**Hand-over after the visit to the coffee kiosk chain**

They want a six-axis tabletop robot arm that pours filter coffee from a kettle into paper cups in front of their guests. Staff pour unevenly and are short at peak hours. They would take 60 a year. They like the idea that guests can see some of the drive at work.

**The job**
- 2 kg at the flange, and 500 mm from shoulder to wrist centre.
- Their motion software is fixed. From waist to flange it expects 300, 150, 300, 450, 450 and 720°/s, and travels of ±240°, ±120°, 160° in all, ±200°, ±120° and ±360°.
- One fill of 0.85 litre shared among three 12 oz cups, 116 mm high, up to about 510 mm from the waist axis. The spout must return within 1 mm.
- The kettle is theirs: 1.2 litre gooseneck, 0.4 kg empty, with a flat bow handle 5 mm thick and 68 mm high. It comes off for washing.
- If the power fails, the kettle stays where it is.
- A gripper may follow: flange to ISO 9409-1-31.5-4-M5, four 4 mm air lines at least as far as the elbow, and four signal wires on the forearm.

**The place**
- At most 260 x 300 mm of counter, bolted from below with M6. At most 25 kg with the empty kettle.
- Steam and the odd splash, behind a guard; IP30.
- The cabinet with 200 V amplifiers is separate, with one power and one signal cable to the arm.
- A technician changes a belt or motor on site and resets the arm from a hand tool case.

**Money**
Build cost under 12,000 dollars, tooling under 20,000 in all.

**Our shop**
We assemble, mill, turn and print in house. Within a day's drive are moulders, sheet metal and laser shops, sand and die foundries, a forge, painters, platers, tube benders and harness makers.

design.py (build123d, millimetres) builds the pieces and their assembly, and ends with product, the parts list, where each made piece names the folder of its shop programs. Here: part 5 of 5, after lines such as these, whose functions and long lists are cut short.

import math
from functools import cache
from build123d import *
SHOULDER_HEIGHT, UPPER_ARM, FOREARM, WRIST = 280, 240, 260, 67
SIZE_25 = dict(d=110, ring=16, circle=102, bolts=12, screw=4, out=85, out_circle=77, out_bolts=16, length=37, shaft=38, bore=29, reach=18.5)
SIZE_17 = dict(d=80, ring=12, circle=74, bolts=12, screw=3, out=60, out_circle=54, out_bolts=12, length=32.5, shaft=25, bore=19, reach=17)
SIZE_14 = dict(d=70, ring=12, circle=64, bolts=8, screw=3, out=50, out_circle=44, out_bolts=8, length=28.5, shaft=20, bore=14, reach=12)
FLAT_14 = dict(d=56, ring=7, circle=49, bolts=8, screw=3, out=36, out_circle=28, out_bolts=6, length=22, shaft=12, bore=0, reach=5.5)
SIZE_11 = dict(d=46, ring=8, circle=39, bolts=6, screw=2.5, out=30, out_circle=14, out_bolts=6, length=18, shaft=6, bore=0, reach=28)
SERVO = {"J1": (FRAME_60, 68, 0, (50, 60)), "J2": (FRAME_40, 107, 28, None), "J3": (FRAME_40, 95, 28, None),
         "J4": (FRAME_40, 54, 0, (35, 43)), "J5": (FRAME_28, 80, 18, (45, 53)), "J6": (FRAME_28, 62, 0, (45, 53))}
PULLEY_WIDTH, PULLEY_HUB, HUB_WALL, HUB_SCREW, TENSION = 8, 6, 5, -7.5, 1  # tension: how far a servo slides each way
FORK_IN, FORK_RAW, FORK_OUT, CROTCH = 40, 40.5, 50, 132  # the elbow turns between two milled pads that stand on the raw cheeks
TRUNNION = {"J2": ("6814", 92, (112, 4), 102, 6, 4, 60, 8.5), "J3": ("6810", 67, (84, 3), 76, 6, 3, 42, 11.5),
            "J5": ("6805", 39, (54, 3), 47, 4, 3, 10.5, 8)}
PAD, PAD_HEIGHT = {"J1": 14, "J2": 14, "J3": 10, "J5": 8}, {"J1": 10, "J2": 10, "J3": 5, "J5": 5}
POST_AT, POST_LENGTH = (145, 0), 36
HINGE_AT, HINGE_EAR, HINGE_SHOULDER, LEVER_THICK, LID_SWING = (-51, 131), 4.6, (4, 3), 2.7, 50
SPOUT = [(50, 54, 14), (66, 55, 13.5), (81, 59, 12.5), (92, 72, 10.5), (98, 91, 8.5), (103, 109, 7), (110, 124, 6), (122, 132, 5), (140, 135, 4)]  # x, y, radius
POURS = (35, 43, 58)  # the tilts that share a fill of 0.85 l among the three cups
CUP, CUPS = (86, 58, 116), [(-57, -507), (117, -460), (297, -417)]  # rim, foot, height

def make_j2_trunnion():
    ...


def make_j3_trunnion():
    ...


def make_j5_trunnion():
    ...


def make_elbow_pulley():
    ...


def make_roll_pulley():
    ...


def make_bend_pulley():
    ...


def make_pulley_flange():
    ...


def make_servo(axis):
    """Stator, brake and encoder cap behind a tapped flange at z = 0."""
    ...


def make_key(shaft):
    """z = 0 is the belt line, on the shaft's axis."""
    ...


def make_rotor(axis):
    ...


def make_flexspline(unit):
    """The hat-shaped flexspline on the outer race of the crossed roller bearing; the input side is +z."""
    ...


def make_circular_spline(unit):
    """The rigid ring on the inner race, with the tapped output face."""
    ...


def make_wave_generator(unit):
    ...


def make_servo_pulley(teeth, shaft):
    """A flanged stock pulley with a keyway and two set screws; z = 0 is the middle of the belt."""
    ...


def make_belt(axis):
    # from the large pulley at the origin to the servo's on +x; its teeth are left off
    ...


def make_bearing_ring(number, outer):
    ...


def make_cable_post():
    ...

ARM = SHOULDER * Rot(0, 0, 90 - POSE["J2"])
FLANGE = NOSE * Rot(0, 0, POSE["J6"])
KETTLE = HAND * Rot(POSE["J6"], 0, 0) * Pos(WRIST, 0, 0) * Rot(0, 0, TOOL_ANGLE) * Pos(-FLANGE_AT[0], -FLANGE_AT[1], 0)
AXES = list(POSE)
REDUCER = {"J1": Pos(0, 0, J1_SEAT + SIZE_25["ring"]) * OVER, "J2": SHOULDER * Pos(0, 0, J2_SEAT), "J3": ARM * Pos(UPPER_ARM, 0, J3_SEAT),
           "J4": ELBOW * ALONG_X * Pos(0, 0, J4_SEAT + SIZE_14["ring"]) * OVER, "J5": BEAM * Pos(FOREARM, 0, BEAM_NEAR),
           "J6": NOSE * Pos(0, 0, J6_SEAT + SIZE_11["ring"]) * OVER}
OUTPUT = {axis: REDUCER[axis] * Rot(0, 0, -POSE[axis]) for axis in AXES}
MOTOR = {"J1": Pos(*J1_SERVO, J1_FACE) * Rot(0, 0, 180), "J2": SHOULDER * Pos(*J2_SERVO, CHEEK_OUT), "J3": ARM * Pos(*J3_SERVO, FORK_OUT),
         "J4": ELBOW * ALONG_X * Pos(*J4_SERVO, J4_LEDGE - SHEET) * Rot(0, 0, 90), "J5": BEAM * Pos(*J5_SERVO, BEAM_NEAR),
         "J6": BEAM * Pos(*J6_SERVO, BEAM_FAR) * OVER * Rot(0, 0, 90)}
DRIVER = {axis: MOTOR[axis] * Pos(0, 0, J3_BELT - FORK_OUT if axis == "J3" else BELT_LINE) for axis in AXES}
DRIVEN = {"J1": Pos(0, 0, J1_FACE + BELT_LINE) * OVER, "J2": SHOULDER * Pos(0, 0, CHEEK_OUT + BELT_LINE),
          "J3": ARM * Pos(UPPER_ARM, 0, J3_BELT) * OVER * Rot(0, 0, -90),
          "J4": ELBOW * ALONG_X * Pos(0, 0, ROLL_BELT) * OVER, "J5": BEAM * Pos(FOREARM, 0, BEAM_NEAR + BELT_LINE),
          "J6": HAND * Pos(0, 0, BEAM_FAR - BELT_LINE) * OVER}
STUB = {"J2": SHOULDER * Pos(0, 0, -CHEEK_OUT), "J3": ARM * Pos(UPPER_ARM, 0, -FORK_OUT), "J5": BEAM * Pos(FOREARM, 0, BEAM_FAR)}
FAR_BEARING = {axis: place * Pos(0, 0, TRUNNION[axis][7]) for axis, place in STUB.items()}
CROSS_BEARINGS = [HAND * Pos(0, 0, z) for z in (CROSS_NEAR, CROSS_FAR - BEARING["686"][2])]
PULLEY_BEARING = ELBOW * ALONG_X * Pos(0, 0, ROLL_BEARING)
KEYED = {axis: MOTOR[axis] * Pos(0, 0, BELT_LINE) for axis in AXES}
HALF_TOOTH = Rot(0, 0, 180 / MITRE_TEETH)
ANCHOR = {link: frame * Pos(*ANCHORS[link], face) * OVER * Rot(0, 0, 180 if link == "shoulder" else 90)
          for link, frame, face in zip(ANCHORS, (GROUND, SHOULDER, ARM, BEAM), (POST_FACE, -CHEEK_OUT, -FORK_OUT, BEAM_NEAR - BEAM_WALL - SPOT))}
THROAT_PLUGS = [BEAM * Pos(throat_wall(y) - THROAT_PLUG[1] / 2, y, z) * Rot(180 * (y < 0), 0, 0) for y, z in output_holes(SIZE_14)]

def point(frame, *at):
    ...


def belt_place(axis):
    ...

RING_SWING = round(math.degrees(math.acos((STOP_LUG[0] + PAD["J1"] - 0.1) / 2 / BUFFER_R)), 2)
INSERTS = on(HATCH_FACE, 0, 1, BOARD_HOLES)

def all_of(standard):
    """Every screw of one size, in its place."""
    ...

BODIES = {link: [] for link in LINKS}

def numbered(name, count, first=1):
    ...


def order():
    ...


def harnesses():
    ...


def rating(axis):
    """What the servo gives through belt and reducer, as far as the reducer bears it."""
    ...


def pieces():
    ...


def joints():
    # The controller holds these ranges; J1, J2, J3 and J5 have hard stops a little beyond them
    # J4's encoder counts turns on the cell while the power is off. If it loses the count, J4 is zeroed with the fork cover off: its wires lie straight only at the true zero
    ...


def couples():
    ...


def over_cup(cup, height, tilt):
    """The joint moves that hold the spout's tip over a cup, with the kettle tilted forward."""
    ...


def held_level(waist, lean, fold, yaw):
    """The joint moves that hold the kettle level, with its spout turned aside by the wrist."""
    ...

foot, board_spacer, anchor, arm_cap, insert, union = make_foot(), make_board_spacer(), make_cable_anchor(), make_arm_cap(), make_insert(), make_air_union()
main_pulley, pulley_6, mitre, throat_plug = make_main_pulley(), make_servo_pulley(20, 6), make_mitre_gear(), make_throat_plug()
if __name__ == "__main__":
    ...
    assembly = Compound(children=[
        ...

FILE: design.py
        belt_place("J1") * make_belt("J1"),  # J1 belt-1
        REDUCER["J1"] * make_flexspline(SIZE_25),  # J1 flexspline-1
        OUTPUT["J1"] * make_circular_spline(SIZE_25),  # J1 circular spline-1
        REDUCER["J1"] * make_wave_generator(SIZE_25),  # J1 wave generator-1
        MOTOR["J2"] * make_servo("J2"),  # J2 servo-1
        MOTOR["J2"] * make_rotor("J2"),  # J2 rotor-1
        belt_place("J2") * make_belt("J2"),  # J2 belt-1
        REDUCER["J2"] * make_flexspline(SIZE_25),  # J2 flexspline-1
        OUTPUT["J2"] * make_circular_spline(SIZE_25),  # J2 circular spline-1
        REDUCER["J2"] * make_wave_generator(SIZE_25),  # J2 wave generator-1
        MOTOR["J3"] * make_servo("J3"),  # J3 servo-1
        MOTOR["J3"] * make_rotor("J3"),  # J3 rotor-1
        belt_place("J3") * make_belt("J3"),  # J3 belt-1
        REDUCER["J3"] * make_flexspline(SIZE_17),  # J3 flexspline-1
        OUTPUT["J3"] * make_circular_spline(SIZE_17),  # J3 circular spline-1
        REDUCER["J3"] * make_wave_generator(SIZE_17),  # J3 wave generator-1
        MOTOR["J4"] * make_servo("J4"),  # J4 servo-1
        MOTOR["J4"] * make_rotor("J4"),  # J4 rotor-1
        belt_place("J4") * make_belt("J4"),  # J4 belt-1
        REDUCER["J4"] * make_flexspline(SIZE_14),  # J4 flexspline-1
        OUTPUT["J4"] * make_circular_spline(SIZE_14),  # J4 circular spline-1
        REDUCER["J4"] * make_wave_generator(SIZE_14),  # J4 wave generator-1
        MOTOR["J5"] * make_servo("J5"),  # J5 servo-1
        MOTOR["J5"] * make_rotor("J5"),  # J5 rotor-1
        belt_place("J5") * make_belt("J5"),  # J5 belt-1
        REDUCER["J5"] * make_flexspline(FLAT_14),  # J5 flexspline-1
        OUTPUT["J5"] * make_circular_spline(FLAT_14),  # J5 circular spline-1
        REDUCER["J5"] * make_wave_generator(FLAT_14),  # J5 wave generator-1
        MOTOR["J6"] * make_servo("J6"),  # J6 servo-1
        MOTOR["J6"] * make_rotor("J6"),  # J6 rotor-1
        belt_place("J6") * make_belt("J6"),  # J6 belt-1
        REDUCER["J6"] * make_flexspline(SIZE_11),  # J6 flexspline-1
        OUTPUT["J6"] * make_circular_spline(SIZE_11),  # J6 circular spline-1
        REDUCER["J6"] * HALF_TOOTH.inverse() * make_wave_generator(SIZE_11),  # J6 wave generator-1
        *[DRIVEN[axis] * main_pulley for axis in ("J1", "J2")],  # Main pulley
        DRIVEN["J3"] * make_elbow_pulley(),  # Elbow pulley-1
        DRIVEN["J4"] * make_roll_pulley(),  # Roll pulley-1
        DRIVEN["J5"] * make_bend_pulley(),  # Bend pulley-1
        DRIVEN["J5"] * Pos(0, 0, PULLEY_WIDTH / 2) * make_pulley_flange(),  # Pulley flange-1
        KEYED["J1"] * make_key(11),  # Key 4-1
        *[KEYED[axis] * make_key(8) for axis in ("J2", "J3", "J4")],  # Key 3
        *[place * make_key(6) for place in (KEYED["J5"], KEYED["J6"], DRIVEN["J6"])],  # Key 2
        DRIVER["J1"] * make_servo_pulley(28, 11),  # Pulley 28 bore 11-1
        DRIVER["J2"] * make_servo_pulley(28, 8),  # Pulley 28 bore 8-1
        DRIVER["J3"] * make_servo_pulley(20, 8),  # Pulley 20 bore 8-1
        DRIVER["J4"] * make_servo_pulley(22, 8),  # Pulley 22 bore 8-1
        *[place * pulley_6 for place in (DRIVER["J5"], DRIVER["J6"], DRIVEN["J6"])],  # Pulley 20 bore 6
        STUB["J2"] * make_j2_trunnion(),  # J2 trunnion-1
        STUB["J3"] * make_j3_trunnion(),  # J3 trunnion-1
        STUB["J5"] * make_j5_trunnion(),  # J5 trunnion-1
        FAR_BEARING["J2"] * make_bearing_ring("6814", False),  # Inner ring 6814-1
        FAR_BEARING["J2"] * make_bearing_ring("6814", True),  # Outer ring 6814-1
        FAR_BEARING["J3"] * make_bearing_ring("6810", False),  # Inner ring 6810-1
        FAR_BEARING["J3"] * make_bearing_ring("6810", True),  # Outer ring 6810-1
        PULLEY_BEARING * make_bearing_ring("6806", False),  # Inner ring 6806-1
        PULLEY_BEARING * make_bearing_ring("6806", True),  # Outer ring 6806-1
        FAR_BEARING["J5"] * make_bearing_ring("6805", False),  # Inner ring 6805-1
        FAR_BEARING["J5"] * make_bearing_ring("6805", True),  # Outer ring 6805-1
        *[place * make_bearing_ring("686", False) for place in CROSS_BEARINGS],  # Inner ring 686
        *[place * make_bearing_ring("686", True) for place in CROSS_BEARINGS],  # Outer ring 686
        *[place * anchor for place in ANCHOR.values()],  # Cable anchor
        ARM * Pos(*POST_AT, -FORK_RAW) * make_cable_post(),  # Cable post-1
        *[place * insert for place in INSERTS],  # Insert
        *all_of("ISO10642 M3x12"),  # Countersunk screw M3x12
        *all_of("ISO10642 M4x12"),  # Countersunk screw M4x12
        *all_of("ISO10642 M6x12"),  # Countersunk screw M6x12
        *all_of("ISO4026 M3x4"),  # Set screw M3x4
        *all_of("ISO4762 M2.5x10"),  # Cap screw M2.5x10
        *all_of("ISO4762 M2.5x14"),  # Cap screw M2.5x14
        *all_of("ISO4762 M2.5x16"),  # Cap screw M2.5x16
        *all_of("ISO4762 M3x6"),  # Cap screw M3x6
        *all_of("ISO4762 M3x8"),  # Cap screw M3x8
        *all_of("ISO4762 M3x10"),  # Cap screw M3x10
        *all_of("ISO4762 M3x12"),  # Cap screw M3x12
        *all_of("ISO4762 M3x18"),  # Cap screw M3x18
        *all_of("ISO4762 M3x20"),  # Cap screw M3x20
        *all_of("ISO4762 M3x25"),  # Cap screw M3x25
        *all_of("ISO4762 M3x30"),  # Cap screw M3x30
        *all_of("ISO4762 M4x8"),  # Cap screw M4x8
        *all_of("ISO4762 M4x10"),  # Cap screw M4x10
        *all_of("ISO4762 M4x12"),  # Cap screw M4x12
        *all_of("ISO4762 M4x16"),  # Cap screw M4x16
        *all_of("ISO4762 M4x18"),  # Cap screw M4x18
        *all_of("ISO4762 M4x22"),  # Cap screw M4x22
        *all_of("ISO4762 M4x25"),  # Cap screw M4x25
        *all_of("ISO4762 M8x20"),  # Cap screw M8x20
        *all_of("ISO7380 M3x6"),  # Button screw M3x6
        *all_of("ISO7380 M3x12"),  # Button screw M3x12
        *all_of("ISO7380 M5x12"),  # Button screw M5x12
        *all_of("SEMS M3x14"),  # Washer screw M3x14
        *all_of("SEMS M4x12"),  # Washer screw M4x12
        *all_of("SEMS M4x14"),  # Washer screw M4x14
    ])

    product = {
        "name": "Six-axis coffee pouring arm",
        "yearly": 60,
        "pieces": pieces(),
        "order": order(),
        "bodies": BODIES,
        "joins": [
            *([f"Inner ring {TRUNNION[axis][0]}-1", f"{axis} trunnion-1", "press"] for axis in TRUNNION),
            *([copy, "Battery hatch-1", "press"] for copy in numbered("Insert", 4)),  # the knurled inserts are melted in
            ["Inner ring 6806-1", "Roll pulley-1", "press"], ["J3 stop pin-1", "Upper arm-1", "press"], ["J5 stop pin-1", "Forearm-1", "press"],
            *([copy, link, "glue"] for axis, link in zip(PAD, ("Base-1", "Upper arm-1", "Elbow-1", "Wrist housing-1"))
              for copy in numbered(f"{axis} stop pad", 2)),
            *([copy, "Foot ring-1", "press"] for copy in numbered("Foot pin", 2)),
            ["Waist pin-1", "Shoulder-1", "press"], ["Dowel-1", "Tool adapter-1", "press"],
            ["Lip seal-1", "Nose cap-1", "press"],  # the cap is bedded on flange sealant, inside its screws
            ["Trunnion seal-1", "Wrist housing-1", "press"], ["Shaft seal-1", "J5 trunnion-1", "press"],  # both wrist reducers sit on flange sealant
            ["Gear spacer-1", "Cross shaft-1", "glue"], ["Roll sleeve-1", "Forearm-1", "press"], ["Waist sleeve-1", "Shoulder-1", "press"],
            *([copy, "Forearm-1", "press"] for copy in [*numbered("Throat plug", len(THROAT_PLUGS)), "Window plug-1"]),
            ["Lead tube-1", "Lead clip-1", "snap"], ["Hump band-1", "Elbow cover-1", "glue"],
        ],
        "joints": joints(),
        "couples": couples(),
        "stops": [{"joint": "lid", "at": 0, "between": ["Lid-1", "Kettle body-1"]},
                  {"joint": "lid", "at": LID_SWING, "between": ["Lid-1", "Near jaw-1"]},
                  *({"joint": "stop ring", "at": at, "between": ["Stop ring-1", pad]}
                    for at, pad in zip((-RING_SWING, RING_SWING), numbered("J1 stop pad", 2)))],
        "followers": [{"joint": "stop ring", "between": ["Stop ring-1", "Waist pin-1"], "pushed": True}],
        "drives": [{"joint": axis, "by": [f"{axis} servo-1", f"{axis} rotor-1"], **rating(axis), "brake": bool(SERVO[axis][2]),
                    **({"with": "J5"} if axis == "J6" else {})} for axis in AXES],
        "tools": [{"on": "Tool flange-1", "at": point(FLANGE, 0, 0, WRIST), "payload_kg": 2}],
        "carries": [{"on": ["Kettle body-1"], "newtons": 14}],  # filled to the brim, 3.7 N m on J5; with its rated 1.2 l the whole tool is 1.85 kg
        "harnesses": harnesses(),
        "stands": False,
        "mounted": numbered("Foot", 4),
        "beside": numbered("Cup", len(CUPS)),
        "spec": {"grams": 22700, "mates": [["Tool flange-1", "PCD 31.5"]],  # arm 19 kg; plate and feet 3.1 kg and kettle with bracket 0.6 kg are estimates
                 "ip": 30,
                 "flows": [{"of": "coffee", "bar": 0, "in": point(KETTLE, *SPOUT[2][:2], 0), "out": point(KETTLE, *SPOUT[-2][:2], 0), "bore": 4}]},
        "show": [
            *({"move": over_cup(cup, height, tilt), "seconds": 0.9} for cup, pour in zip(CUPS, POURS)
              for height, tilt in ((300, 16), (165, pour))),
            {"move": held_level(-60, 5, 85, -35), "seconds": 1},
            {"move": held_level(0, 15, 42, 40), "seconds": 1.2},
            {"move": dict.fromkeys(AXES, 0), "seconds": 1},
        ],
    }
